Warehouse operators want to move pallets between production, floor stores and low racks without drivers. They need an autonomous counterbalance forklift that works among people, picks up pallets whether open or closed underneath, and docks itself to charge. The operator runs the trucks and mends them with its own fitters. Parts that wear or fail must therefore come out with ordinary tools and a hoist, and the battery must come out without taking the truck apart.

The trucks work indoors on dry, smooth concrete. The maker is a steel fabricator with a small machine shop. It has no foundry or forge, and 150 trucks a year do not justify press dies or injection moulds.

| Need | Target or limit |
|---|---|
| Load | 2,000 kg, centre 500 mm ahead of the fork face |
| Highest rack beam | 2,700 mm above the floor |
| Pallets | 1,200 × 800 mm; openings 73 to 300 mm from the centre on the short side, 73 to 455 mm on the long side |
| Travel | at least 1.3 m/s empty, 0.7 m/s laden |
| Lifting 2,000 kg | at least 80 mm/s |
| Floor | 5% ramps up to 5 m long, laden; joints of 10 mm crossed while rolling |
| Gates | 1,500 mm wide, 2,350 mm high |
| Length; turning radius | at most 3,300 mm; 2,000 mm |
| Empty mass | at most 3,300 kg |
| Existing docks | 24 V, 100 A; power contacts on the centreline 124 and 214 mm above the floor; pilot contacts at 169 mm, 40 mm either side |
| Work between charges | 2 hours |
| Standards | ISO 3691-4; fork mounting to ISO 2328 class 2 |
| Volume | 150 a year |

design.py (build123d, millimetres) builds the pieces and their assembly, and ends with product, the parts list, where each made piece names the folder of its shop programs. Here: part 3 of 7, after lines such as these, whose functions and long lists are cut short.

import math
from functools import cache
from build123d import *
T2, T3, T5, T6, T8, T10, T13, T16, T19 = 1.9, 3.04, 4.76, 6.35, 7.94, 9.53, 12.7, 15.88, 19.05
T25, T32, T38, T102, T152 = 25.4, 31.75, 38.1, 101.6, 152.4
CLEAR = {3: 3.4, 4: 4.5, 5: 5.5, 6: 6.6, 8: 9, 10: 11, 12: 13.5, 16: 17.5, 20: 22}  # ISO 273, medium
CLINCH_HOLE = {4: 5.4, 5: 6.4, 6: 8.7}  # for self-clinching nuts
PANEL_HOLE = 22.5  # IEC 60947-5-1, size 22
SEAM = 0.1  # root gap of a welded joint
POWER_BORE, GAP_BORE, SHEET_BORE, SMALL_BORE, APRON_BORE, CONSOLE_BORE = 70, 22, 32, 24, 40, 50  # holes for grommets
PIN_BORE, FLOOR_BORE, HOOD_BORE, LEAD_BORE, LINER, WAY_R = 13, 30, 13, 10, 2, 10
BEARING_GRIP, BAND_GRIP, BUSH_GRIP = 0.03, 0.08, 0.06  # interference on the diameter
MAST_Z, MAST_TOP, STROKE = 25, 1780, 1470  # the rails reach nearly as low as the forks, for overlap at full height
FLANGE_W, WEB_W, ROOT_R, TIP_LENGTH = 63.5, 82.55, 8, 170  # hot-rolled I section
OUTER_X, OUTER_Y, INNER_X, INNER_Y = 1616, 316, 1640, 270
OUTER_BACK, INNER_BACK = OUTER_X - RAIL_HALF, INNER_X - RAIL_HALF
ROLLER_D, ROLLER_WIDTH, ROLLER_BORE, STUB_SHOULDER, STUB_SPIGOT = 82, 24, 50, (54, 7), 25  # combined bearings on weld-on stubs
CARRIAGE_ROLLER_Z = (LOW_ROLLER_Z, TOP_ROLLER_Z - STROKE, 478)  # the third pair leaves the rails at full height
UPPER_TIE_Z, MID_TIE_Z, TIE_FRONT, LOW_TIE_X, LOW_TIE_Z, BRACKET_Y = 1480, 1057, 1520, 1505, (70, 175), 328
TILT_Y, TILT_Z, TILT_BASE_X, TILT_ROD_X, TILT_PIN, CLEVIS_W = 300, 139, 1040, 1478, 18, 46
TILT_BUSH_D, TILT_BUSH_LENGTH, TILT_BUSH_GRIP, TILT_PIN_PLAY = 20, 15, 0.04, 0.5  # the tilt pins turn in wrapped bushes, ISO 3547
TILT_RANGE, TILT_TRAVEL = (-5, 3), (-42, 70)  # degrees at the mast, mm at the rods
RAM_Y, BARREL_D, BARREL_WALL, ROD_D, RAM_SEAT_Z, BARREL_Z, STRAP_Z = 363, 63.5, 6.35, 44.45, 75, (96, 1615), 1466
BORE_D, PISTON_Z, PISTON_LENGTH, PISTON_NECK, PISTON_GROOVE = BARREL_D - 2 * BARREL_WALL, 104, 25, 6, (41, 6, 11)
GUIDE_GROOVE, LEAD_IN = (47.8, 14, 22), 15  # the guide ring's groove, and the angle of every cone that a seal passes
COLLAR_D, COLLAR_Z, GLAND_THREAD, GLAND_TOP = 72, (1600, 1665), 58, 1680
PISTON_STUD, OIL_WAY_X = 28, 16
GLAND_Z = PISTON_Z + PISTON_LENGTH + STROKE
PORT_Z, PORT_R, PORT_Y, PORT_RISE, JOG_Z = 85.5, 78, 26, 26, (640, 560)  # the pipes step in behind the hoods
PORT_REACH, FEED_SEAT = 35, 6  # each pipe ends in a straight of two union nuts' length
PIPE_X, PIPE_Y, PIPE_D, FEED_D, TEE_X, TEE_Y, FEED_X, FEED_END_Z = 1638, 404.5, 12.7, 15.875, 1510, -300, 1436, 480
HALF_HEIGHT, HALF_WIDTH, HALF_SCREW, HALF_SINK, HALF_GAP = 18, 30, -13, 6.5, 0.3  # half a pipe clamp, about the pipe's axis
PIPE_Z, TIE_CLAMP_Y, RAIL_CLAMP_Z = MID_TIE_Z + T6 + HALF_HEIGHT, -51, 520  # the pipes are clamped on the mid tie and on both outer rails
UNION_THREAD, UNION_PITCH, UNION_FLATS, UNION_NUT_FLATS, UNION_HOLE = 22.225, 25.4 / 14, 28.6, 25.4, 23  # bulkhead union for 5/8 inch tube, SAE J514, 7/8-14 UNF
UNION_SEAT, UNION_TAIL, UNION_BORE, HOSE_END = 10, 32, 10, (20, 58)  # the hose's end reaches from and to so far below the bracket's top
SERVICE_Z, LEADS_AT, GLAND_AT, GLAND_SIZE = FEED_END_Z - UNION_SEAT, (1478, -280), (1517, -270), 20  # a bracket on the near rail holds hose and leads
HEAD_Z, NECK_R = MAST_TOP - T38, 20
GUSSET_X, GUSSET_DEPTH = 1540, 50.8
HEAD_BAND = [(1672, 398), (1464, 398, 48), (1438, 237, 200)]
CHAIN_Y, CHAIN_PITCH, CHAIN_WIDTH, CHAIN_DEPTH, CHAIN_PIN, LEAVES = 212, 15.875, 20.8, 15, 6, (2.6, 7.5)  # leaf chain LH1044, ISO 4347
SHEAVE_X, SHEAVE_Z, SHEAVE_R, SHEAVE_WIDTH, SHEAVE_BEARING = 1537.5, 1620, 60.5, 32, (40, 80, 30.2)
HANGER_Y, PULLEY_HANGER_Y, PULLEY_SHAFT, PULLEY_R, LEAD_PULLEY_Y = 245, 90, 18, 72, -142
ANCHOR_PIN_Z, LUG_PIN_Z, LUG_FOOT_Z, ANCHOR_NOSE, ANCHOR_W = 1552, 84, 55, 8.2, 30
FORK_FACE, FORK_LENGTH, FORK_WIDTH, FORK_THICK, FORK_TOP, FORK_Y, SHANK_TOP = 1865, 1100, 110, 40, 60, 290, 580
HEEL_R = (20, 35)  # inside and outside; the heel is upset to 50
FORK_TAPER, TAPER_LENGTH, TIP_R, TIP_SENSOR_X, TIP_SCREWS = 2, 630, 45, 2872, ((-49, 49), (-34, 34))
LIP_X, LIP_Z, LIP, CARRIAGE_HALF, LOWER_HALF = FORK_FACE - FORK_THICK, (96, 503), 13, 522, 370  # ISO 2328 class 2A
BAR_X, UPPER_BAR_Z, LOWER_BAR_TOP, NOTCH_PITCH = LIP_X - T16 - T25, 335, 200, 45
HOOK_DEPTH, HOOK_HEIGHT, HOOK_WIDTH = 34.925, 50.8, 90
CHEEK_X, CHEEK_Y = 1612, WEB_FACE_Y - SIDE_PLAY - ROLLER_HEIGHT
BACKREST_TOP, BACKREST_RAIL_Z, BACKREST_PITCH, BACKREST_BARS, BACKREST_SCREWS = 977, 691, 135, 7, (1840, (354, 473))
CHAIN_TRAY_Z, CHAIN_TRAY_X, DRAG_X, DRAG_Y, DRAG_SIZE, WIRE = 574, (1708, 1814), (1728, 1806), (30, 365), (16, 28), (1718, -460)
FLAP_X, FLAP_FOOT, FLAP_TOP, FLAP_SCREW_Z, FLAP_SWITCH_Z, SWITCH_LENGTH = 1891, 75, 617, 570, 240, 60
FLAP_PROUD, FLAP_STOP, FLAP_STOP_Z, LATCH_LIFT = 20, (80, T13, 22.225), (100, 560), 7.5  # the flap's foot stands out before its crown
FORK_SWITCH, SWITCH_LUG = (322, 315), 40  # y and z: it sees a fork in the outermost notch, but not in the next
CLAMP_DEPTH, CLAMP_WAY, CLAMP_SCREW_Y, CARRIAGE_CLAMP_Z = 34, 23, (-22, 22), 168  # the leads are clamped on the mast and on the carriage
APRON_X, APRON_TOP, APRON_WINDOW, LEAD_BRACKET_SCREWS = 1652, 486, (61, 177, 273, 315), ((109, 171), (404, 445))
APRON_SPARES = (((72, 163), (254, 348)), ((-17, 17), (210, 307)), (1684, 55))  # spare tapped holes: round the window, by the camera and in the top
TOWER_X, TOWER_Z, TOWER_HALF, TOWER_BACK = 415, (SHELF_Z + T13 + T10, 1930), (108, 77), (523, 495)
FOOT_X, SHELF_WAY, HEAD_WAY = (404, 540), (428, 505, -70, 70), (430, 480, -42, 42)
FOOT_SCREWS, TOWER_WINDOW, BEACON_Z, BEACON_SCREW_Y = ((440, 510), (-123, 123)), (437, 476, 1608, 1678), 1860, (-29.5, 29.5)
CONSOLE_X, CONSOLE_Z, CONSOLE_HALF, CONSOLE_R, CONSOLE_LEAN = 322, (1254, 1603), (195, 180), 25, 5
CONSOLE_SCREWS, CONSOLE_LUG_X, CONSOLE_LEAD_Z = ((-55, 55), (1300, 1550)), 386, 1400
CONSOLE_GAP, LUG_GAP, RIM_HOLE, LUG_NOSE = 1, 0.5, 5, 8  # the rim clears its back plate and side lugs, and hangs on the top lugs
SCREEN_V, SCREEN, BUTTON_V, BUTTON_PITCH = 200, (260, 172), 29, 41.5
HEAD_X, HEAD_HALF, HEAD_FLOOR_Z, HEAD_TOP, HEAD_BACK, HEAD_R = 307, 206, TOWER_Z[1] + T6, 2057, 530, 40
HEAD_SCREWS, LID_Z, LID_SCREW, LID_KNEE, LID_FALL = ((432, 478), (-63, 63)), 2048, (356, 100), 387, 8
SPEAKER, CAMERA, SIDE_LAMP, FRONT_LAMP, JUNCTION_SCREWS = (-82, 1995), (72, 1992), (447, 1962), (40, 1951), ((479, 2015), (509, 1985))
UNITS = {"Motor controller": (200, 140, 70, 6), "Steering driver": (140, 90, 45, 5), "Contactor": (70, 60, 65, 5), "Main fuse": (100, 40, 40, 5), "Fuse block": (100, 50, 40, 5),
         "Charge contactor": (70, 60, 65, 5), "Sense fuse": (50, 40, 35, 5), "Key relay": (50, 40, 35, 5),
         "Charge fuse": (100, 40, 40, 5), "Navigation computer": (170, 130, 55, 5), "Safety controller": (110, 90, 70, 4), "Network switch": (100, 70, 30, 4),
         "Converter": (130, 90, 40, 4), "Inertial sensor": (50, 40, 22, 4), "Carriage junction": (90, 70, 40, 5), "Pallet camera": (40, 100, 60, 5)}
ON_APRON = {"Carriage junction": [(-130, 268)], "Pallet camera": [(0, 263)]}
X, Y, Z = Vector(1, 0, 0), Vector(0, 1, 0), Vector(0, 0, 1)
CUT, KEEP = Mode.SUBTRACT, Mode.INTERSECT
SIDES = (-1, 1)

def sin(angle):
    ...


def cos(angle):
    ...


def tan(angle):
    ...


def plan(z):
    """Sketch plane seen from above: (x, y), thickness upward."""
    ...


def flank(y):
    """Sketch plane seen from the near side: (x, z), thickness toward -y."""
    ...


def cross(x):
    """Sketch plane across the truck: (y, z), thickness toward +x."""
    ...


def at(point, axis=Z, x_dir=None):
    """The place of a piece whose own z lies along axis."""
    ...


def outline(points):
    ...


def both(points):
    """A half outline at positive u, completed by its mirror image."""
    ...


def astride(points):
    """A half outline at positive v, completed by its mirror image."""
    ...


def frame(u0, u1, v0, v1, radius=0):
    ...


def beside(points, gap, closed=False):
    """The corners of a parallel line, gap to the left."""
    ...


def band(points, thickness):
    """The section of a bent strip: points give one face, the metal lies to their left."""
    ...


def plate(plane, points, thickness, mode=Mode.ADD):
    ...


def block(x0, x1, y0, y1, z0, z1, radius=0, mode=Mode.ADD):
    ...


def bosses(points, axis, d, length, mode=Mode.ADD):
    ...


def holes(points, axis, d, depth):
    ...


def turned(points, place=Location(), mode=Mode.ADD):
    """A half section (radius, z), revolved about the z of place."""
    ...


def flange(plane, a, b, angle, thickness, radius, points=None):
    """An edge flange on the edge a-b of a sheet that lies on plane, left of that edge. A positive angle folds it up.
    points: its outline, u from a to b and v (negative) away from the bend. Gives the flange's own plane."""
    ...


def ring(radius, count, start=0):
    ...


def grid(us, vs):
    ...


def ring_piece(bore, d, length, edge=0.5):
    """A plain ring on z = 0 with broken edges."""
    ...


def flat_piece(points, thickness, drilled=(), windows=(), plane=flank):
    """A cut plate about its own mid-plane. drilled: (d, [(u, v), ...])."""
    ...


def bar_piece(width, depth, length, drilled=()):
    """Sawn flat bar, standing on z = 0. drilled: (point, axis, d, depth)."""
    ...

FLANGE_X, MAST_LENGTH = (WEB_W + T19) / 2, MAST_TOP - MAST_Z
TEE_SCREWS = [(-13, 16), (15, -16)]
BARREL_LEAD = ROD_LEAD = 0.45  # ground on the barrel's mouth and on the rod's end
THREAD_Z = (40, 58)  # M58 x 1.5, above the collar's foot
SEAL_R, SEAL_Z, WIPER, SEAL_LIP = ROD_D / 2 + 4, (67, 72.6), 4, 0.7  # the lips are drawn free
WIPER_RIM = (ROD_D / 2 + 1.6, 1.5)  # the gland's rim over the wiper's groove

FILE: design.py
def make_ram_gland():
    low, seat, top = GLAND_Z - COLLAR_Z[0], COLLAR_Z[1] - COLLAR_Z[0], GLAND_TOP - COLLAR_Z[0]
    bore, thread, nose, rim, groove = ROD_D / 2 + 0.05, GLAND_THREAD / 2, BORE_D / 2 - 0.2, WIPER_RIM[0], top - WIPER_RIM[1]
    with BuildPart() as gland:
        turned([(bore, low), (nose - 0.5, low), (nose, low + 0.5), (nose, THREAD_Z[0]), (thread - 1, THREAD_Z[0]), (thread, THREAD_Z[0] + 1), (thread, THREAD_Z[1] + 3),
                (27, THREAD_Z[1] + 3), (27, seat), (COLLAR_D / 2, seat), (COLLAR_D / 2, top - 1), (COLLAR_D / 2 - 1, top), (rim, top), (rim, groove),
                (SEAL_R, groove), (SEAL_R, groove - WIPER), (bore, groove - WIPER), (bore, SEAL_Z[1]), (SEAL_R, SEAL_Z[1]), (SEAL_R, SEAL_Z[0]), (bore, SEAL_Z[0])])
        holes([(s * 31, 0, top) for s in SIDES], -Z, 5, 6)  # for a pin spanner
    return gland.part


def make_rod_wiper():
    """Its foot is snapped into the gland's groove"""
    lip, neck, top = ROD_D / 2 - SEAL_LIP, WIPER_RIM[0] - 0.1, WIPER + 3
    with BuildPart() as wiper:
        turned([(lip, 1.5), (lip + 0.8, 0), (SEAL_R, 0), (SEAL_R, WIPER), (neck, WIPER), (lip + 1.2, top), (lip, top)])
    return wiper.part


ROD_Z = PISTON_Z + PISTON_LENGTH + PISTON_NECK


def make_ram_rod():
    length, r = HEAD_Z - ROD_Z, ROD_D / 2
    with BuildPart() as rod:
        turned([(0, 0), (r, 0), (r, length - ROD_LEAD / tan(LEAD_IN)), (r - ROD_LEAD, length), (0, length)])
        holes([(0, 0, 0)], Z, 16, 36)
        holes([(0, 0, length)], -Z, 16, 36)
    return rod.part


def make_ram_piston():
    """It rests on a boss, so that the oil gets under it, and stops on the gland; its stud is screwed into the rod"""
    r, top = BORE_D / 2 - 0.15, PISTON_LENGTH + PISTON_NECK
    end, grooves = top + PISTON_STUD, [p for d, low, high in (PISTON_GROOVE, GUIDE_GROOVE) for p in ((r, low), (d / 2, low), (d / 2, high), (r, high))]
    with BuildPart() as piston:
        turned([(0, 0), (9.5, 0), (10, 0.5), (10, 2), (r - 1, 2), (r, 3), *grooves, (r, PISTON_LENGTH - 0.5), (r - 0.5, PISTON_LENGTH),
                (16, PISTON_LENGTH), (16, top), (6.5, top), (6.5, top + 4), (8, top + 4), (8, end - 1), (7, end), (0, end)])
        holes([(s * 15, 0, 2) for s in SIDES], Z, 5, 5)  # for a pin spanner
    return piston.part


def make_guide_ring():
    with BuildPart() as guide:
        add(ring_piece(GUIDE_GROOVE[0], BORE_D - 0.04, GUIDE_GROOVE[2] - GUIDE_GROOVE[1] - 0.2, 0.3))
        block(0, BORE_D, -1, 1, 0, PISTON_LENGTH, mode=CUT)
    return guide.part


def make_ram_strap():
    r, ear, bend = BARREL_D / 2 + 0.02, OUTER_Y + FLANGE_W / 2 - RAM_Y, 2 * T3 + 1
    with BuildPart() as strap:
        plate(plan(-15), band([(-FLANGE_X - 9, ear), (-r, ear, bend), (-r, r, r), (r, r, r), (r, ear, bend), (FLANGE_X + 9, ear)], T3), 30)
        holes([(s * FLANGE_X, ear, 0) for s in SIDES], Y, CLEAR[8], T3)
    return strap.part


def union_nut(point, axis, flats, length):
    extrude(at(point, axis) * outline(ring(flats / 2 / cos(30), 6, 30)), length, dir=axis)


def make_port_elbow(side):
    """On the ram's axis at the height of the port; its socket and union nut face outward"""
    rim, seat, riser = BARREL_D / 2 - 0.5, -side * PORT_REACH, -side * (PORT_REACH + 6)
    with BuildPart() as elbow:
        bosses([(rim - 5, 0, 0)], X, 9.9, 6)
        bosses([(rim, 0, 0)], X, 16, PORT_R - rim)
        block(PORT_R - 10, PORT_R + 10, *sorted((seat - 13 * side, 9 * side)), -9, 9, 3)
        block(PORT_R - 10, PORT_R + 10, *sorted((seat - 13 * side, seat + side)), -9, PORT_RISE + 10, 3)
        bosses([(PORT_R, seat, PORT_RISE)], Y * side, 18, 6)
        union_nut((PORT_R, seat + 5 * side, PORT_RISE), Y * side, 22, 16)
        holes([(PORT_R, seat, PORT_RISE)], Y * side, PIPE_D, 21)
        holes([(PORT_R, seat, PORT_RISE)], -Y * side, 8, 10)
        holes([(PORT_R, riser, -4)], Z, 7, PORT_RISE + 5)
        holes([(PORT_R, 2 * side, 0)], -Y * side, 6.5, PORT_REACH + 9)
        holes([(0, 0, 0)], X, 7, PORT_R + 2)
    return elbow.part


def make_breather():
    """Vents the room above the piston."""
    with BuildPart() as valve:
        bosses([(COLLAR_D / 2 - 8, 0, 0)], X, 8, 8)
        bosses([(COLLAR_D / 2, 0, 0)], X, 11, 14)
        turned([(0, -8), (4, -8), (6.5, -4), (6.5, 22), (8, 22), (8, 34), (4, 34), (4, 44), (0, 44)], Pos(COLLAR_D / 2 + 14, 0, 0))
    return valve.part


def make_tee_block():
    """On its own origin at the crossing of the pipes."""
    with BuildPart() as tee:
        block(-26, 14, -24, 24, MID_TIE_Z - PIPE_Z, 14, 3)
        for s in SIDES:
            bosses([(0, s * 24, 0)], Y * s, 18, 3)
            union_nut((0, s * 26, 0), Y * s, 22, 16)
            holes([(0, s * 20, 0)], Y * s, PIPE_D, 22)
        union_nut((-26, 0, 0), -X, 27, 15)
        holes([(-FEED_SEAT, 0, 0)], -X, FEED_D, 35)
        holes([(0, -20, 0)], Y, 8, 40)
        holes([(0, 0, 0)], -X, 7, FEED_SEAT)
        holes([(0, 0, 0)], Z, 4, 14)
        holes([(0, 0, 14)], -Z, 10, 9)
        holes([(u - 6, v, 14) for u, v in TEE_SCREWS], -Z, CLEAR[6], 50)
    return tee.part


TRANSDUCER = (48, 20)  # how far its plug lies behind and above its seat


def make_pressure_transducer():
    """Weighs the load by the rams' pressure; its banjo stands on the tee."""
    with BuildPart() as transducer:
        turned([(0, -8), (5, -8), (5, 0), (8, 0), (8, TRANSDUCER[1] + 9, 1), (0, TRANSDUCER[1] + 9)])
        turned([(0, 0), (6, 0), (6, 11), (10, 11), (10, 38, 1), (6, 38), (6, TRANSDUCER[0]), (0, TRANSDUCER[0])], at((0, 0, TRANSDUCER[1]), -X))
    return transducer.part


def pipe_corners(side):
    upper, lower = (PIPE_X, side * PIPE_Y), (OUTER_X + PORT_R, side * (RAM_Y + PORT_Y))
    return [(TEE_X, TEE_Y + side * 20, PIPE_Z), (TEE_X, upper[1], PIPE_Z), (*upper, PIPE_Z), (*upper, JOG_Z[0]), (*lower, JOG_Z[1]), (*lower, PORT_Z + PORT_RISE),
            (lower[0], side * (RAM_Y - PORT_REACH), PORT_Z + PORT_RISE)]


FEED_CORNERS = [(TEE_X - FEED_SEAT, TEE_Y, PIPE_Z), (FEED_X, TEE_Y, PIPE_Z), (FEED_X, TEE_Y, FEED_END_Z)]
PIPE_WALL, PIPE_BEND = 1.5, 2


def pipe(points, d):
    with BuildPart() as tube:
        with BuildLine() as line:
            FilletPolyline(*points, radius=PIPE_BEND * d)
        with BuildSketch(Plane(points[0], z_dir=Vector(points[1]) - Vector(points[0]))):
            Circle(d / 2)
            Circle(d / 2 - PIPE_WALL, mode=CUT)
        sweep(path=line.line)
    return tube.part


def make_near_pipe():
    return pipe(pipe_corners(-1), PIPE_D)


def make_far_pipe():
    return pipe(pipe_corners(1), PIPE_D)


def make_feed_pipe():
    return pipe(FEED_CORNERS, FEED_D)

def make_service_bracket():
    """Welded on the near rail's back; hose and leads bend below it when the mast tilts"""
    nose, edge, rail = FEED_X - 22, GLAND_AT[1] + 20, FLANGE_W / 2 - 2
    return flat_piece([(OUTER_BACK, -OUTER_Y - rail), (OUTER_BACK, rail - OUTER_Y), (GLAND_AT[0] + 19, rail - OUTER_Y, 5), (GLAND_AT[0] + 19, edge, 12), (LEADS_AT[0] - 3, edge, 30),
                       (nose, TEE_Y + 22, 20), (nose, TEE_Y - 22, 20)], T8, plane=plan,
                      drilled=[(UNION_HOLE, [(FEED_X, TEE_Y)]), (SHEET_BORE, [LEADS_AT]), (GLAND_SIZE, [GLAND_AT])])


def make_bulkhead_union():
    """Its collar lies on the bracket at z = 0, and the feed pipe's cutting ring under its union nut"""
    with BuildPart() as union:
        bosses([(0, 0, -UNION_TAIL)], Z, UNION_THREAD, UNION_TAIL + 15)
        union_nut((0, 0, 0), Z, UNION_FLATS, 8)
        union_nut((0, 0, 14), Z, UNION_NUT_FLATS, 15)
        holes([(0, 0, UNION_SEAT)], Z, FEED_D, 20)
        holes([(0, 0, UNION_SEAT)], -Z, UNION_BORE, UNION_SEAT + UNION_TAIL)
    return union.part


def make_union_lock_nut():
    with BuildPart() as nut:
        union_nut((0, 0, 0), -Z, UNION_FLATS, 8)
        holes([(0, 0, 0)], -Z, UNION_THREAD, 8)
    return nut.part


def make_hose_end():
    """Swivel nut and crimped ferrule of the lift hose, on the union's origin"""
    mouth, tail = HOSE_END
    with BuildPart() as end:
        union_nut((0, 0, -mouth), -Z, UNION_NUT_FLATS, 17)
        bosses([(0, 0, -mouth)], -Z, 23, tail - mouth)
        holes([(0, 0, -mouth)], -Z, UNION_THREAD, UNION_TAIL - mouth)
        holes([(0, 0, -mouth)], -Z, UNION_BORE, tail - mouth)
    return end.part


GLAND_WAYS = ring(3.2, 3, 120)


def make_cable_gland():
    """Its insert grips the leads of both mast switches and of the transducer"""
    with BuildPart() as gland:
        turned([(0, -T8), (GLAND_SIZE / 2, -T8), (GLAND_SIZE / 2, 8), (11, 8), (11, 24, 4), (0, 24)])
        union_nut((0, 0, 0), Z, 24, 5)
        holes([(*p, -T8) for p in GLAND_WAYS], Z, 4, 24 + T8)
    return gland.part


def make_pipe_clamp():
    """One half, above the pipe that runs along y; the screw closes the gap between two halves"""
    with BuildPart() as half:
        block(HALF_SCREW - 8, PIPE_D / 2 + 3, -HALF_WIDTH / 2, HALF_WIDTH / 2, HALF_GAP, HALF_HEIGHT, 2)
        holes([(0, -HALF_WIDTH / 2, 0)], Y, PIPE_D, HALF_WIDTH)
        holes([(HALF_SCREW, 0, HALF_HEIGHT)], -Z, CLEAR[6], HALF_HEIGHT)
        holes([(HALF_SCREW, 0, HALF_HEIGHT)], -Z, 11, HALF_SINK)
    return half.part


def make_clamp_plate():
    """Welded under each pipe clamp; it reaches from the rail's flange out to the pipe"""
    return flat_piece(frame(OUTER_Y + FLANGE_W / 2 - RAM_Y - PORT_Y, 10, -HALF_WIDTH / 2, HALF_WIDTH / 2, 2), T6, [(6, [(HALF_SCREW, 0)])], plane=plan)


def make_lead_clamp():
    with BuildPart() as clamp:
        block(-CLAMP_DEPTH, 0, -30, 30, -28, 15, 4)
        holes([(-CLAMP_WAY, s * 6.5, -28) for s in SIDES], Z, 12, 43)
        holes([(0, y, 0) for y in CLAMP_SCREW_Y], -X, CLEAR[6], CLAMP_DEPTH)
    return clamp.part


ROD_SINK = 16.5


def make_head_plate():
    """Each ram's ear runs into the plate in one radius, beside the inner rail."""
    rim = beside([*HEAD_BAND, (HEAD_BAND[-1][0], 0)], T10 + SEAM)
    web = OUTER_Y + T13 / 2 + 5
    half = [rim[2], rim[1], (OUTER_X + 32, rim[0][1], 25), (OUTER_X + 32, web, 25), (INNER_BACK, web, NECK_R), (INNER_BACK, HANGER_Y), (1502, HANGER_Y, 30)]
    with BuildPart() as head:
        plate(plan(0), astride(half), MAST_TOP - HEAD_Z)
        rods = [(OUTER_X, s * RAM_Y, MAST_TOP - HEAD_Z) for s in SIDES]
        holes(rods, -Z, CLEAR[16], MAST_TOP - HEAD_Z)
        holes(rods, -Z, 26, ROD_SINK)
    return head.part


def make_head_gusset():
    """Under the head plate, from the sheave's hanger to the band: it takes the ram's push past the plate's neck"""
    return bar_piece(T19, GUSSET_DEPTH, HEAD_BAND[0][1] - T10 - HANGER_Y - T32 - SEAM)


def make_head_band():
    with BuildPart() as hoop:
        plate(plan(GLAND_TOP + 3), band(astride(HEAD_BAND), T10), MAST_TOP - GLAND_TOP - 3)
        plate(cross(1430), both([(212, GLAND_TOP), (178, GLAND_TOP + 30, 15)]), 25, CUT)
        plate(flank(420), [(1400, GLAND_TOP + 3), (HEAD_BAND[0][0], GLAND_TOP + 3, 30), (HEAD_BAND[0][0], MAST_TOP, 12), (1400, MAST_TOP)], 840, KEEP)
    return hoop.part


def make_sheave_hanger():
    return flat_piece([(1500, HEAD_Z), (1500, SHEAVE_Z - 45, 35), (INNER_BACK, SHEAVE_Z - 45), (INNER_BACK, HEAD_Z)], T32, [(SHEAVE_BEARING[0], [(SHEAVE_X, SHEAVE_Z)])])


def make_pulley_hanger():
    return flat_piece([(1460, HEAD_Z), (1460, 1665, 10), (1510, 1598, 10), (1560, 1598, 15), (1560, 1635, 15), (1502, 1720, 10), (1502, HEAD_Z)], T6,
                      [(PULLEY_SHAFT, [(SHEAVE_X, SHEAVE_Z)])])


INNER_TIE_Z = (100, 220)


def make_inner_tie():
    return flat_piece(frame(T13 / 2 - INNER_Y, INNER_Y - T13 / 2, *INNER_TIE_Z), T13, plane=cross)


def make_tie_block():
    return bar_piece(T25, T25, INNER_TIE_Z[1] - INNER_TIE_Z[0])


BEARING_Y = CHAIN_Y + SHEAVE_WIDTH / 2 - SHEAVE_BEARING[2]
E_CLIPS = {4: (9, 0.7), 12: (23, 1.3)}  # DIN 6799: outside and thickness, by groove
CLIP = E_CLIPS[12][1]


def clip_groove(r, z):
    """Toward rising z: the groove for a retaining clip that ends at z."""
    return [(r, z - CLIP - 0.05), (6, z - CLIP - 0.05), (6, z), (r, z)]


def make_sheave_shaft():
    """z is the distance from the truck's middle."""
    small, big, head = PULLEY_SHAFT / 2 - 0.03, SHEAVE_BEARING[0] / 2 - 0.01, HANGER_Y + T32
    with BuildPart() as shaft:
        turned([(0, 70), (small - 1, 70), (small, 71), *clip_groove(small, PULLEY_HANGER_Y - 0.1), (small, BEARING_Y + 0.2), (big - 1, BEARING_Y + 0.2), (big, BEARING_Y + 1.2),
                (big, head), (24, head), (24, head + 3), (23, head + 4), (0, head + 4)])
    return shaft.part


def make_sheave(stock=0):
    """stock: what the lathe leaves in the ground bore."""
    half, groove, tread, bore = SHEAVE_WIDTH / 2, CHAIN_WIDTH / 2 + 1.5, SHEAVE_R - CHAIN_DEPTH / 2, (SHEAVE_BEARING[1] - BEARING_GRIP) / 2
    with BuildPart() as sheave:
        turned([(bore - 4, -half), (SHEAVE_R - 0.5, -half), (SHEAVE_R, 0.5 - half), (SHEAVE_R, -groove), (tread, -groove), (tread, groove), (SHEAVE_R, groove), (SHEAVE_R, half - 0.5),
                (SHEAVE_R - 0.5, half), (bore + 0.7, half), (bore - stock, half - 0.7 - stock), (bore - stock, half - SHEAVE_BEARING[2]), (bore - 4, half - SHEAVE_BEARING[2])])
    return sheave.part


def make_sheave_spacer():
    return ring_piece(SHEAVE_BEARING[0] + 0.5, 48, HANGER_Y - CHAIN_Y - SHEAVE_WIDTH / 2 - 0.5)


GROOVE_R = PULLEY_R - 10


def pulley(y0, y1, grooves):
    start, end, bore = PULLEY_HANGER_Y + T6 + 1, BEARING_Y - 1, PULLEY_SHAFT / 2 + 0.25
    rim = [p for a, b in grooves for p in ((PULLEY_R, a), (GROOVE_R, a), (GROOVE_R, b), (PULLEY_R, b))]
    with BuildPart() as wheel:
        turned([(bore, start), (24, start), (24, y0), (PULLEY_R - 1, y0), (PULLEY_R, y0 + 1), *rim, (PULLEY_R, y1 - 1), (PULLEY_R - 1, y1), (24, y1), (24, end), (bore, end)])
    return wheel.part


def make_hose_pulley():
    return pulley(100, 178, [(106 + 24 * k, 124 + 24 * k) for k in range(3)])


def make_lead_pulley():
    return pulley(-LEAD_PULLEY_Y - 19, -LEAD_PULLEY_Y + 19, [(-LEAD_PULLEY_Y - 14, -LEAD_PULLEY_Y + 14)])


def chain_fingers():
    """Slots for the leaves of a chain's end link, and its pin's hole on the origin."""
    for s in SIDES:
        block(-20, 20, *sorted((s * (LEAVES[0] - 0.2), s * (LEAVES[1] + 0.2))), -ANCHOR_NOSE - 1, ANCHOR_NOSE, mode=CUT)
    holes([(0, -ANCHOR_W / 2, 0)], Y, CHAIN_PIN, ANCHOR_W)


ANCHOR_THREAD = (-30, 185)  # where it starts below the pin, and its length


def make_chain_anchor():
    r, (start, length) = ANCHOR_W / 2, ANCHOR_THREAD
    with BuildPart() as anchor:
        turned([(0, start - length), (8, start - length), (8, start), (r, start + 2), (r, ANCHOR_NOSE - 1), (r - 1, ANCHOR_NOSE), (0, ANCHOR_NOSE)])
        chain_fingers()
    return anchor.part


def make_chain_pin():
    r, groove = CHAIN_PIN / 2 - 0.02, ANCHOR_W + 0.1
    back = groove + E_CLIPS[4][1] + 0.05
    with BuildPart() as pin:
        turned([(0, -2), (4.5, -2), (4.5, 0), (r, 0), (r, groove), (2, groove), (2, back), (r, back), (r, back + 1.5), (r - 0.5, back + 2), (0, back + 2)])
    return pin.part


def make_chain_end():
    """The last links of a leaf chain, upward from the anchor pin; the run between two ends is listed with the cables."""
    def link(z, r):
        waist = 5.5
        neck = math.sqrt(r * r - waist * waist)
        low, high = z + neck, z + CHAIN_PITCH - neck
        return Face(Wire([Edge.make_three_point_arc((-waist, low), (0, z - r), (waist, low)), Edge.make_line((waist, low), (waist, high)),
                          Edge.make_three_point_arc((waist, high), (0, z + CHAIN_PITCH + r), (-waist, high)), Edge.make_line((-waist, high), (-waist, low))]))

    with BuildPart() as chain:
        extrude(flank(CHAIN_WIDTH / 2) * link(CHAIN_PITCH, CHAIN_DEPTH / 2), CHAIN_WIDTH, dir=-Y)
        for y in (LEAVES[1], -LEAVES[0]):
            extrude(flank(y) * link(0, CHAIN_DEPTH / 2 - 0.3), LEAVES[1] - LEAVES[0], dir=-Y)
        bosses([(0, -CHAIN_WIDTH / 2 - 1, k * CHAIN_PITCH) for k in (1, 2)], Y, CHAIN_PIN, CHAIN_WIDTH + 2)
        holes([(0, -CHAIN_WIDTH, 0)], Y, CHAIN_PIN + 0.05, 2 * CHAIN_WIDTH)
    return chain.part


def clevis(x, way):
    """A fork about a pin at x, open toward way."""
    plate(flank(CLEVIS_W / 2), [(x - way * 42, -22), (x + way * 22, -22, 20), (x + way * 22, 22, 20), (x - way * 42, 22)], CLEVIS_W)
    block(*sorted((x - way * 28, x + way * 30)), -T19 / 2 - 1.5, T19 / 2 + 1.5, -30, 30, mode=CUT)
    holes([(x, -30, 0)], Y, TILT_PIN, 60)


TILT_PORTS, TILT_PISTON = (70, 300), (155, 30)


def make_tilt_barrel():
    """The ends of its stroke stop the mast"""
    with BuildPart() as barrel:
        clevis(0, -1)
        bosses([(42, 0, 0)], X, 58, 288)
        bosses([(x, 0, 20) for x in TILT_PORTS], Z, 20, 12)
        holes([(TILT_PISTON[0] + TILT_TRAVEL[0], 0, 0)], X, 50, TILT_PISTON[1] + TILT_TRAVEL[1] - TILT_TRAVEL[0])
        holes([(TILT_PISTON[0], 0, 0)], X, 28.1, 200)
    return barrel.part


def make_tilt_rod():
    reach = TILT_ROD_X - TILT_BASE_X
    with BuildPart() as rod:
        clevis(reach, 1)
        bosses([(170, 0, 0)], X, 28, reach - 212)
        bosses([(TILT_PISTON[0], 0, 0)], X, 49.9, TILT_PISTON[1])
    return rod.part


def make_tilt_bush():
    return ring_piece(TILT_PIN, TILT_BUSH_D + TILT_BUSH_GRIP, TILT_BUSH_LENGTH, 0.3)


TILT_JOURNAL_R = TILT_PIN / 2 - 0.03


def make_tilt_pin(stock=0):
    """stock: what the lathe leaves on the ground journal"""
    r, half = TILT_JOURNAL_R + stock, CLEVIS_W / 2
    with BuildPart() as pin:
        turned([(0, -half - 7), (TILT_JOURNAL_R - 1, -half - 7), (r, stock - half - 6), *clip_groove(r, -half - TILT_PIN_PLAY), (r, half), (12, half), (12, half + 3.5), (11.5, half + 4), (0, half + 4)])
    return pin.part


# ---------------------------------------------------------------- carriage and forks

TRAY_SCREW_X = sum(DRAG_X) / 2
CHEEK_MID = CHEEK_Y - T25 / 2


def make_carriage_cheek():
    with BuildPart() as cheek:
        plate(flank(T25 / 2), [(CHEEK_X, MAST_Z), (1720, MAST_Z, 20), (BAR_X, LIP_Z[0] + LIP), (BAR_X, CHAIN_TRAY_Z, 5), (CHAIN_TRAY_X[0], CHAIN_TRAY_Z), (1690, 535), (CHEEK_X, 535, 12)], T25)
        holes([(INNER_X, T25 / 2, z) for z in CARRIAGE_ROLLER_Z], -Y, STUB_SPIGOT, T25)
        holes([(TRAY_SCREW_X, 0, CHAIN_TRAY_Z)], -Z, 6, 16)
    return cheek.part


END_WINDOWS = [frame(*sorted((s * 385, s * 490)), 392, 462, 10) for s in SIDES]
FORK_GATE = HOOK_WIDTH / 2 + 4  # the lower hook passes through this notch when a fork is hung


def make_upper_bar():
    return flat_piece(frame(-CARRIAGE_HALF, CARRIAGE_HALF, UPPER_BAR_Z, LIP_Z[1] - LIP), T25, windows=END_WINDOWS, plane=cross)


def make_upper_lip():
    notches = [p for k in range(4) for y in [FORK_Y - k * NOTCH_PITCH] for p in ((y + 8, LIP_Z[1]), (y + 8, LIP_Z[1] - 9), (y - 8, LIP_Z[1] - 9), (y - 8, LIP_Z[1]))]
    return flat_piece(both([(CARRIAGE_HALF, UPPER_BAR_Z), (CARRIAGE_HALF, LIP_Z[1]), *notches]), T16, windows=END_WINDOWS, plane=cross)


def lower_outline(bottom):
    return both([(FORK_GATE, LIP_Z[0] + 32, 6), (FORK_GATE, bottom), (LOWER_HALF, bottom), (LOWER_HALF, LOWER_BAR_TOP)])


def make_lower_bar():
    return flat_piece(lower_outline(LIP_Z[0] + LIP), T25, [(6, [(LEAD_PULLEY_Y + y, CARRIAGE_CLAMP_Z) for y in CLAMP_SCREW_Y])], plane=cross)


def make_lower_lip():
    return flat_piece(lower_outline(LIP_Z[0]), T16, plane=cross)


def make_switch_lug():
    """Hangs from the upper bar and holds the switch that sees whether its fork is set wide"""
    return bar_piece(T16, T25, SWITCH_LUG, [((-T16 / 2, 0, SWITCH_LUG / 2), X, 12, T16)])


def make_backrest_pad():
    return bar_piece(T32, T19, LIP_Z[1] - UPPER_BAR_Z, [((BACKREST_SCREWS[0] - LIP_X - T32 / 2, T19 / 2, z - UPPER_BAR_Z), -Y, 10, T19) for z in BACKREST_SCREWS[1]])


def make_chain_lug():
    """On its pin's axis, low enough to clear the sheave at full height"""
    back, foot = CHEEK_X - SHEAVE_X - SHEAVE_R, LUG_FOOT_Z - LUG_PIN_Z
    with BuildPart() as lug:
        plate(flank(ANCHOR_W / 2), [(-back, foot, 8), (back, foot), (back, ANCHOR_NOSE), (-back, ANCHOR_NOSE, 1)], ANCHOR_W)
        chain_fingers()
    return lug.part


def ears(name):
    """Where a unit's screws are, about its middle."""
    length, width, _, thread = UNITS[name]
    return grid((-length / 2 - 1.5 * thread, length / 2 + 1.5 * thread), (2 * thread - width / 2, width / 2 - 2 * thread))


def unit_screws(layout):
    """Screw size and spot (y, z) for the units on an upright panel."""
    return [(UNITS[name][3], (y + v, z + u)) for name, spots in layout.items() for y, z in spots for u, v in ears(name)]


APRON_HOLE = (1700, -100)  # for the leads of the forks
STEP_SCREWS = ((106, 145), (216,))


def make_apron():
    """Closes the carriage between its cheeks and carries the pallet camera."""
    half = CHEEK_Y - T25 - SEAM
    with BuildPart() as apron:
        plate(flank(half), band([(BAR_X - 2, APRON_TOP), (APRON_X, APRON_TOP, 14), (APRON_X, 110)], T6), 2 * half)
        plate(cross(APRON_X), frame(*APRON_WINDOW, 3), T6, CUT)
        holes([(*APRON_HOLE, APRON_TOP)], -Z, APRON_BORE, T6)
        holes([(APRON_X, *p) for p in [*grid(*LEAD_BRACKET_SCREWS), *grid(*STEP_SCREWS), *[p for _, p in unit_screws(ON_APRON)]]], X, 5, T6)
        holes([(APRON_X, *p) for rows in APRON_SPARES[:2] for p in grid(*rows)], X, 5, T6)
        holes([(*APRON_SPARES[2], APRON_TOP)], -Z, 5, T6)
    return apron.part


def make_hose_bracket():
    (y0, y1), (foot, shelf, top), tab = (76, 192), (396, 595, 624), APRON_X + 50
    with BuildPart() as bracket:
        plate(flank(y1), band([(APRON_X, foot), (APRON_X, shelf, 8), (tab, shelf, 2 * T3 + 1), (tab, top)], T3), y1 - y0)
        plate(cross(APRON_X - 10), frame(y0, y1, foot, top + 20, 12), 100, KEEP)
        block(tab - 14, tab + 1, y0 + 32, y1, shelf, top, mode=CUT)
        holes([(APRON_X, *p) for p in grid(*LEAD_BRACKET_SCREWS)], -X, CLEAR[5], T3)
    return bracket.part


def make_lead_step():
    with BuildPart() as step:
        plate(flank(157), band([(APRON_X, 229), (APRON_X, 192, 2 * T3 + 1), (APRON_X - 38, 192)], -T3), 64)
        holes([(APRON_X, *p) for p in grid(*STEP_SCREWS)], -X, CLEAR[5], T3)
    return step.part


DRAG_LUGS = ((DRAG_X[0] + 17, DRAG_Y[0] + 10), 22)


def make_chain_tray():
    """The height encoder's wire hangs from its near end, which is turned up and has an eye."""
    (x0, x1), end, ear, bend = CHAIN_TRAY_X, WIRE[1] - 10, 42, T3 + 1
    with BuildPart() as tray:
        base = plan(-T3 / 2)
        plate(base, [(x0, end), (x0 + ear, end), (x0 + ear, end + 8), (x1, -400, 20), (x1, 425, 20), (x0, 425, 20)], T3)
        leaf = flange(base, (x0, end), (x0 + ear, end), 90, T3, bend, [(0, 0), (0, -20, 3), (ear, -20, 3), (ear, 0)])
        holes([leaf.from_local_coords((14, -11))], leaf.z_dir, 8, T3)
        for d, spots in ((CLEAR[6], grid([TRAY_SCREW_X], (-CHEEK_MID, CHEEK_MID))), (CLINCH_HOLE[5], [(DRAG_LUGS[0][0], s * DRAG_LUGS[0][1]) for s in SIDES]), (4, [WIRE])):
            holes([(*p, -T3 / 2) for p in spots], Z, d, T3)
    return tray.part


def make_drag_chain():
    """Lets the forks be moved along the bar with their leads on."""
    (wide, high), turn = DRAG_SIZE, (DRAG_X[1] - DRAG_X[0]) / 2
    line = [(DRAG_X[1], FORK_Y - 8), (DRAG_X[1], DRAG_Y[1] + turn, turn), (DRAG_X[0], DRAG_Y[1] + turn, turn), (DRAG_X[0], DRAG_Y[0])]
    with BuildPart() as chain:
        plate(plan(-high / 2), band(beside(line, -wide / 2), wide), high)
        block(DRAG_X[1] + 6, LIP_X - T3, FORK_Y - 34, FORK_Y, -high / 2, high / 2)
        block(DRAG_X[0] + 6, DRAG_X[0] + 25, DRAG_Y[0], DRAG_Y[0] + 20, -high / 2, high / 2)
        plate(plan(-10), band(beside(line, -5), 10), 20, CUT)
        holes([(*DRAG_LUGS[0], -high / 2)], Z, CLEAR[5], high)
        holes([(DRAG_X[1], FORK_Y - DRAG_LUGS[1], 0)], X, CLEAR[5], 30)
    return chain.part


BACKREST_X, POST_X, POST_STEP_Z, HOOP_R, HOOP_HALF = FORK_FACE - T38, 1800, 590, 60, CARRIAGE_HALF + T10


def make_backrest_post():
    """The hoop's leg is lapped on its outer face, and the rail lies on its top."""
    top = BACKREST_RAIL_Z - T10 - SEAM
    return flat_piece([(POST_X, UPPER_BAR_Z), (FORK_FACE, UPPER_BAR_Z, 4), (FORK_FACE, top), (POST_X + 8, top), (POST_X, POST_STEP_Z)], T10,
                      [(CLEAR[10], grid([BACKREST_SCREWS[0]], BACKREST_SCREWS[1]))])


def make_backrest_hoop():
    half = HOOP_HALF + T10
    with BuildPart() as hoop:
        plate(cross(POST_X), band([(half, POST_STEP_Z), (half, BACKREST_TOP, HOOP_R), (-half, BACKREST_TOP, HOOP_R), (-half, POST_STEP_Z)], T10), FORK_FACE - POST_X)
        plate(flank(half), [(POST_X, POST_STEP_Z), (BACKREST_X, BACKREST_TOP - HOOP_R - 10), (BACKREST_X, BACKREST_TOP), (POST_X, BACKREST_TOP)], 2 * half, CUT)
    return hoop.part


def make_backrest_rail():
    return bar_piece(T38, 9.525, 2 * (HOOP_HALF - SEAM))


def make_backrest_bar():
    return bar_piece(T38, 9.525, BACKREST_TOP - T10 - BACKREST_RAIL_Z - SEAM)


TAPER_X = FORK_LENGTH - TAPER_LENGTH
TIP_DOWN = Vector(sin(FORK_TAPER), 0, -cos(FORK_TAPER))
TIP_SEAT = Vector(TIP_SENSOR_X - FORK_FACE, 0, (TIP_SENSOR_X - FORK_FACE - TAPER_X) * tan(FORK_TAPER) - FORK_THICK)
FLAP_SCREW_Y, LATCH_X, HOOK_TOP = (-36, 36), -T16 / 2, HOOK_HEIGHT + 1 - LIP
SHOE_HOLES = [TIP_SEAT + Y.cross(TIP_DOWN) * u + Y * v for u, v in grid(*TIP_SCREWS)]
FLAP_HOLES = [(-FORK_THICK, y, FLAP_SCREW_Z - FORK_TOP) for y in FLAP_SCREW_Y]
SWITCH_HOLE, LATCH_HOLE = (-FORK_THICK, 0, FLAP_SWITCH_Z - FORK_TOP), (LATCH_X - FORK_THICK, 0, LIP_Z[1] - FORK_TOP)


def make_fork():
    """Forged from one bar and heat-treated; its maker welds the hooks on and taps the holes. Its top lies on z = 0 and its face on x = 0."""
    half, top, back = FORK_WIDTH / 2, SHANK_TOP - FORK_TOP, -FORK_THICK
    hook = [(0, 0), (-T16 - 0.5, 0), (-T16 - 0.5, 1 - LIP), (-HOOK_DEPTH, 1 - LIP), (-HOOK_DEPTH, HOOK_TOP), (0, HOOK_TOP)]
    with BuildPart() as fork:
        plate(flank(half), [(back, top), (back, back, HEEL_R[1]), (TAPER_X, back), (FORK_LENGTH, back + TAPER_LENGTH * tan(FORK_TAPER)), (FORK_LENGTH, 0),
                            (0, 0, HEEL_R[0]), (0, top)], FORK_WIDTH)
        plate(plan(back), astride([(back, half), (FORK_LENGTH, half, TIP_R)]), top - back, KEEP)
        for lip, way in ((LIP_Z[1], 1), (LIP_Z[0] - 1, -1)):
            plate(flank(HOOK_WIDTH / 2), [(back + u, lip - FORK_TOP + way * v) for u, v in hook], HOOK_WIDTH)
        holes([p + TIP_DOWN for p in SHOE_HOLES], -TIP_DOWN, 6, FORK_THICK)
        holes(FLAP_HOLES, X, 6, 16)
        holes([SWITCH_HOLE], X, 12, FORK_THICK)
        holes([LATCH_HOLE], Z, 12, HOOK_TOP)
    return fork.part


LATCH_COLLAR = (14, 18)


def make_fork_latch():
    with BuildPart() as sleeve:
        turned([(3.55, 6), (6, 6), (6, HOOK_TOP), (7.5, HOOK_TOP), (7.5, HOOK_TOP + 4), (3.55, HOOK_TOP + 4), (3.55, LATCH_COLLAR[1] + LATCH_LIFT),
                (4.6, LATCH_COLLAR[1] + LATCH_LIFT), (4.6, LATCH_COLLAR[0]), (3.55, LATCH_COLLAR[0])])
    return sleeve.part


def make_fork_pin():
    """Drops into a notch of the lip. Its lever reaches past the fork's side and stays up when it is raised"""
    hub = HOOK_TOP + 4.1
    with BuildPart() as pin:
        turned([(0, -7), (3, -7), (3.5, -6), (3.5, LATCH_COLLAR[0]), (4.5, LATCH_COLLAR[0]), (4.5, LATCH_COLLAR[1]), (3.5, LATCH_COLLAR[1]), (3.5, hub), (6, hub), (6, hub + 7, 1), (0, hub + 7)])
        bosses([(0, 0, hub + 3.5)], Y, 6, FORK_WIDTH / 2 + 20)
    return pin.part


FLAP_LEAN = math.degrees(math.atan2(FLAP_PROUD, FLAP_TOP - FLAP_FOOT))


def make_pallet_flap():
    """A pallet or a flush load meets its foot first and springs it back onto its stops, 2 to 5 short of the proximity switch."""
    bend = 2 * T3 + 1
    with BuildPart() as flap:
        plate(flank(FORK_WIDTH / 2), band([(FLAP_X + FLAP_PROUD, FLAP_FOOT), (FLAP_X, FLAP_TOP, bend), (LIP_X - T3, FLAP_TOP, bend), (LIP_X - T3, FLAP_SCREW_Z - 8)], T3), FORK_WIDTH)
        holes([(LIP_X, y, FLAP_SCREW_Z) for y in FLAP_SCREW_Y], -X, CLEAR[6], T3)
        holes([(LIP_X, s * DRAG_LUGS[1], CHAIN_TRAY_Z + T3 + DRAG_SIZE[1] / 2) for s in SIDES], -X, CLINCH_HOLE[5], T3)
    return flap.part


def make_flap_stop():
    """Behind the flap's foot and crown; it leads the push of the load into the shank"""
    return bar_piece(*FLAP_STOP)


def make_proximity_switch():
    with BuildPart() as switch:
        turned([(0, -8), (3, -8), (3, 0), (6, 0), (6, SWITCH_LENGTH), (0, SWITCH_LENGTH)])
    return switch.part


CONDUIT, CONDUIT_Z, CONDUIT_X = 12.7, 38, (FORK_FACE + 25, TIP_SENSOR_X - 28)
CONDUIT_Y = FORK_Y - FORK_WIDTH / 2 - CONDUIT / 2


def make_conduit():
    with BuildPart() as tube:
        plate(cross(0), frame(-CONDUIT / 2, CONDUIT / 2, -CONDUIT / 2, CONDUIT / 2, 2), CONDUIT_X[1] - CONDUIT_X[0])
        plate(cross(0), frame(1.5 - CONDUIT / 2, CONDUIT / 2 - 1.5, 1.5 - CONDUIT / 2, CONDUIT / 2 - 1.5, 0.5), CONDUIT_X[1] - CONDUIT_X[0], CUT)
    return tube.part


def make_conduit_bush():
    half = CONDUIT / 2 - 1.4
    with BuildPart() as bush:
        block(-half, half, -half, half, -8, 0, 1)
        block(-6, 6, -6, 6, 0, 1.5, 2)
        holes([(0, 0, -8)], Z, 6.5, 10)
    return bush.part


TIP_SENSOR_Y, TIP_SENSOR_SCREWS = FORK_WIDTH / 2 + 14, ((-12, 12), (12,))


def make_tip_shoe():
    """Lies under the blade's tip, below z = 0, and holds the sensor at its side."""
    with BuildPart() as shoe:
        base = plan(-T3)
        plate(base, [(-58, -44, 6), (58, -44, 6), (58, 44, 6), (25, 44), (25, TIP_SENSOR_Y - 4), (-25, TIP_SENSOR_Y - 4), (-25, 44), (-58, 44, 6)], T3)
        flange(base, (25, TIP_SENSOR_Y - 4), (-25, TIP_SENSOR_Y - 4), 90, T3, 4, [(0, 0), (0, -16.5, 3), (50, -16.5, 3), (50, 0)])
        holes([(*p, 0) for p in grid(*TIP_SCREWS)], -Z, CLEAR[6], T3)
        holes([(u, TIP_SENSOR_Y, v) for u, v in grid(*TIP_SENSOR_SCREWS)], Y, CLEAR[3], T3)
    return shoe.part


def make_tip_sensor():
    with BuildPart() as sensor:
        block(-22, 22, FORK_WIDTH / 2 + 1, TIP_SENSOR_Y, 4.2, 20, 2)
        holes([(u, TIP_SENSOR_Y, v) for u, v in grid(*TIP_SENSOR_SCREWS)], -Y, 3, 8)
    return sensor.part


# ---------------------------------------------------------------- tower, console and head

def make_tower_column():
    (z0, z1), bend = (TOWER_Z[0], TOWER_Z[1] - SEAM), 2 * T3 + 1
    low, high = (TOWER_HALF[0] - bend, z0), (TOWER_HALF[1] - bend, z1)
    length, (deep, shallow) = math.dist(low, high), [x - TOWER_X - bend for x in TOWER_BACK]
    with BuildPart() as column:
        front = cross(TOWER_X)
        plate(front, both([low, high]), T3)
        flange(front, low, high, 90, T3, bend - T3, [(0, 0), (0, -deep), (length, -shallow), (length, 0)])
        near = flange(front, (-high[0], z1), (-low[0], z0), 90, T3, bend - T3, [(0, 0), (0, -shallow), (length, -deep), (length, 0)])
        u0, u1, v0, v1 = z1 - TOWER_WINDOW[3], z1 - TOWER_WINDOW[2], TOWER_X + bend - TOWER_WINDOW[1], TOWER_X + bend - TOWER_WINDOW[0]
        plate(near, frame(u0, u1, v0, v1, 3), T3, CUT)
        holes([near.from_local_coords(p) for p in grid((u0 - 6, u1 + 6), (v0 + 1, v1 - 1))], near.z_dir, 4, T3)
        holes([(TOWER_X, *p) for p in grid(*CONSOLE_SCREWS)], X, CLINCH_HOLE[6], T3)
        holes([(TOWER_X, y, BEACON_Z) for y in BEACON_SCREW_Y], X, 3, T3)
        holes([(TOWER_X, 0, CONSOLE_LEAD_Z)], X, CONSOLE_BORE, T3)
        holes([(TOWER_X, 0, BEACON_Z)], X, 14, T3)
    return column.part


TOWER_LEAN = math.degrees(math.atan2(TOWER_BACK[0] - TOWER_BACK[1], TOWER_Z[1] - TOWER_Z[0]))


def make_tower_back():
    return flat_piece(both([(TOWER_HALF[0] - T3 - SEAM, SEAM), (TOWER_HALF[1] - T3 - SEAM, TOWER_Z[1] - TOWER_Z[0])]), T3, plane=cross)


def make_tower_foot():
    return flat_piece(frame(*FOOT_X, -138, 138, 8), T10, [(CLEAR[10], grid(*FOOT_SCREWS))], [frame(*SHELF_WAY, WAY_R)], plan)


HEAD_LEADS = frame(*HEAD_WAY, WAY_R)


def make_tower_top():
    return flat_piece(frame(TOWER_X, TOWER_BACK[1], -TOWER_HALF[1], TOWER_HALF[1], 7), T6, [(6, grid(*HEAD_SCREWS))], [HEAD_LEADS], plan)


FACE = Plane((CONSOLE_X, 0, CONSOLE_Z[0]), Y, (cos(CONSOLE_LEAN), 0, -sin(CONSOLE_LEAN)))
CONSOLE_RIM = both([(CONSOLE_HALF[0], CONSOLE_Z[0], CONSOLE_R), (CONSOLE_HALF[1], CONSOLE_Z[1], CONSOLE_R)])
CONSOLE_TAPER = math.degrees(math.atan2(CONSOLE_HALF[0] - CONSOLE_HALF[1], CONSOLE_Z[1] - CONSOLE_Z[0]))
CONSOLE_LUGS = [Pos(CONSOLE_LUG_X, s * 100, CONSOLE_Z[1] - T2) for s in SIDES] + [
    Pos(CONSOLE_LUG_X, s * (CONSOLE_HALF[0] - (z - CONSOLE_Z[0]) * tan(CONSOLE_TAPER)), z) * Rot(s * (CONSOLE_TAPER - 90), 0, 0) * Pos(0, 0, -T2) for s in SIDES for z in (1295, 1352)]
FRAME_W, PANEL_W = SEAM, SEAM + T2  # behind the console's face

BUTTON_U = [BUTTON_PITCH * (3.5 - k) for k in range(8)]
SCREEN_SCREWS = grid((-124, 124), (SCREEN_V - 60, SCREEN_V + 60))


def on_face(gap, depth):
    """The console's rim, gap inside it, as it lies on a plane depth behind the face."""
    return [(y, (z - CONSOLE_Z[0] + depth * sin(CONSOLE_LEAN)) / cos(CONSOLE_LEAN), r) for y, z, r in beside(CONSOLE_RIM, gap, True)]


def make_console_rim():
    with BuildPart() as rim:
        plate(cross(CONSOLE_X - 5), band([(0.5, CONSOLE_Z[0]), *CONSOLE_RIM, (-0.5, CONSOLE_Z[0])], T2), TOWER_X - CONSOLE_X + 5)
        plate(FACE.offset(-60), frame(-250, 250, -50, 420), 60, CUT)
        with Locations(*CONSOLE_LUGS):
            Cylinder(RIM_HOLE / 2, 4 * T2, mode=CUT)
    return rim.part


def make_console_frame():
    (low, right, left, _), (a, b, c, _) = on_face(T2 + 0.5, FRAME_W + T2 / 2), on_face(T2 + 14, FRAME_W + T2 / 2)
    foot = lambda p, q: (p[0] + (q[0] - p[0]) * (58 - p[1]) / (q[1] - p[1]), 58)
    outer, inner = foot(low, right), foot(a, b)
    return flat_piece([outer, right, left, (-outer[0], 58), (-inner[0], 58), c, b, inner], T2, plane=plan)


def make_console_panel():
    return flat_piece(on_face(T2 + 0.25, PANEL_W + T3 / 2), T3, [(PANEL_HOLE, grid(BUTTON_U, [BUTTON_V])), (CLEAR[4], SCREEN_SCREWS)],
                      [frame(-118, 118, SCREEN_V - 74, SCREEN_V + 74, 3)], plan)


def make_console_back():
    return flat_piece(beside(CONSOLE_RIM, T2 + CONSOLE_GAP, True), T3, [(CLEAR[6], grid(*CONSOLE_SCREWS)), (CONSOLE_BORE, [(0, CONSOLE_LEAD_Z)])], plane=cross)


def make_console_lug():
    """Its nose is sawn at 45 degrees and leads the rim on"""
    root = TOWER_X - T3 - CONSOLE_LUG_X
    with BuildPart() as lug:
        plate(flank(T13 / 2), [(root, 0), (-LUG_NOSE, 0), (-LUG_NOSE - T13, -T13), (root, -T13)], T13)
        holes([(0, 0, 0)], -Z, 4, T13)
    return lug.part


def make_screen():
    with BuildPart() as screen:
        block(-SCREEN[0] / 2, SCREEN[0] / 2, -SCREEN[1] / 2, SCREEN[1] / 2, -7, 0, 14)
        block(-117.5, 117.5, -73.5, 73.5, 0, 36, 4)
        block(-108, 108, -74, 74, -7, -6, mode=CUT)
        holes([(u, v - SCREEN_V, 0) for u, v in SCREEN_SCREWS], -Z, 4, 6)
    return screen.part


def make_screen_glass():
    with BuildPart() as glass:
        block(-108, 108, -74, 74, -7.1, -6)
    return glass.part


def panel_device(head):
    """A device for a 22 mm hole: head above z = 0, threaded barrel and contacts below."""
    with BuildPart() as device:
        turned([(0, -42), (10, -42), (10, -16), (11, -16), (11, 0), *head])
    return device.part


def make_push_button():
    return panel_device([(14.5, 0), (14.5, 6, 1), (12, 6), (12, 15, 2), (0, 15)])


def make_panel_port():
    return panel_device([(12.5, 0), (12.5, 1.5), (9, 1.5), (9, -5), (0, -5)])


def make_selector():
    with BuildPart() as switch:
        add(panel_device([(14.5, 0), (14.5, 7, 1), (11, 7), (11, 14), (0, 14)]))
        block(-3, 3, -11, 11, 14, 30, 2)
    return switch.part


def make_stop_button():
    return panel_device([(14, 0), (14, 7), (12, 7), (12, 14), (20, 21), (20, 27, 3), (0, 28)])


def make_panel_nut():
    with BuildPart() as nut:
        extrude(outline(ring(27 / 2 / cos(30), 6)), 5, dir=Z)
        holes([(0, 0, 0)], Z, 22, 5)
    return nut.part


HEAD_WALL, HEAD_RIM_END, HEAD_SLOT = HEAD_HALF - T3 - SEAM, 500, (511, 572, 1944, 1948)  # the hoop stands on the floor's rim
LAMP_SPOTS = [(Vector(SIDE_LAMP[0], s * HEAD_HALF, SIDE_LAMP[1]), Y * s) for s in SIDES] + [(Vector(HEAD_X, *FRONT_LAMP), -X)]
CAMERA_SCREWS, CAMERA_LEAD, LAMP_LEAD, FRONT_LEAD = (-18, 18), (126, 2010), (438, 1997), (FRONT_LAMP[0], FRONT_LAMP[1] + 16)


def make_head_hoop():
    with BuildPart() as hoop:
        plate(plan(1900), band([(600, HEAD_HALF), (HEAD_X, HEAD_HALF, HEAD_R), (HEAD_X, -HEAD_HALF, HEAD_R), (600, -HEAD_HALF)], T3), 170)
        plate(flank(220), [(300, HEAD_FLOOR_Z + T3), (HEAD_RIM_END, HEAD_FLOOR_Z + T3), (HEAD_RIM_END, HEAD_FLOOR_Z), (HEAD_BACK, HEAD_FLOOR_Z, 100), (592, 1922, 30), (592, 2012, 18),
                           (450, HEAD_TOP, 300), (300, HEAD_TOP)], 440, KEEP)
        plate(flank(220), frame(*HEAD_SLOT, 1.5), 440, CUT)
        for r, gaps in ((42, 20), (28, 65)):  # speaker grille
            for start in range(gaps, 360 + gaps, 120):
                with BuildSketch(cross(HEAD_X)):
                    SlotArc(Edge.make_three_point_arc(*[(SPEAKER[0] + r * cos(start + a), SPEAKER[1] + r * sin(start + a)) for a in (0, 45, 90)]), 6)
                extrude(amount=T3, mode=CUT)
        holes([(HEAD_X, *SPEAKER)], X, 9, T3)
        holes([(HEAD_X, *CAMERA_LEAD)], X, SMALL_BORE, T3)
        holes([(HEAD_X, CAMERA[0] + u, CAMERA[1]) for u in CAMERA_SCREWS], X, CLEAR[4], T3)
        holes([(LAMP_LEAD[0], -HEAD_HALF, LAMP_LEAD[1])], Y, SHEET_BORE, 2 * HEAD_HALF)
        holes([(HEAD_X, *FRONT_LEAD)], X, LEAD_BORE, T3)
        holes([(x, -HEAD_HALF, z) for x, z in JUNCTION_SCREWS], Y, CLEAR[4], 2 * HEAD_HALF)
        for point, out in LAMP_SPOTS:
            holes([point], -out, CLEAR[6], T3)
    return hoop.part


def make_head_floor():
    bend = 2 * T3 + 1
    with BuildPart() as floor:
        base, back = plan(HEAD_FLOOR_Z), HEAD_BACK - bend
        plate(base, astride([(HEAD_X, HEAD_HALF, HEAD_R), (HEAD_RIM_END - 0.5, HEAD_HALF), (HEAD_RIM_END - 0.5, HEAD_WALL), (back, HEAD_WALL)]), T3)
        flange(base, (back, -HEAD_WALL), (back, HEAD_WALL), 90, T3, bend - T3, frame(0, 2 * HEAD_WALL, -83, 0))
        plate(base, HEAD_LEADS, T3, CUT)
        holes([(*p, HEAD_FLOOR_Z) for p in grid(*HEAD_SCREWS)], Z, CLEAR[6], T3)
    return floor.part


def make_head_lid():
    half, notch = HEAD_WALL - 0.5, 64
    with BuildPart() as lid:
        top = plan(LID_Z)
        plate(top, astride([(HEAD_X + T3 + 0.8, half, HEAD_R - T3 - 0.8), (LID_KNEE, half), (LID_KNEE, notch), (LID_KNEE - 10, notch, 5)]), T2)
        for y0, y1 in ((-half, -notch), (notch, half)):
            flange(top, (LID_KNEE, y0), (LID_KNEE, y1), -LID_FALL, T2, 2, frame(0, y1 - y0, LID_KNEE - HEAD_BACK, 0))
        holes([(LID_SCREW[0], s * LID_SCREW[1], LID_Z) for s in SIDES], Z, CLEAR[4], T2)
    return lid.part
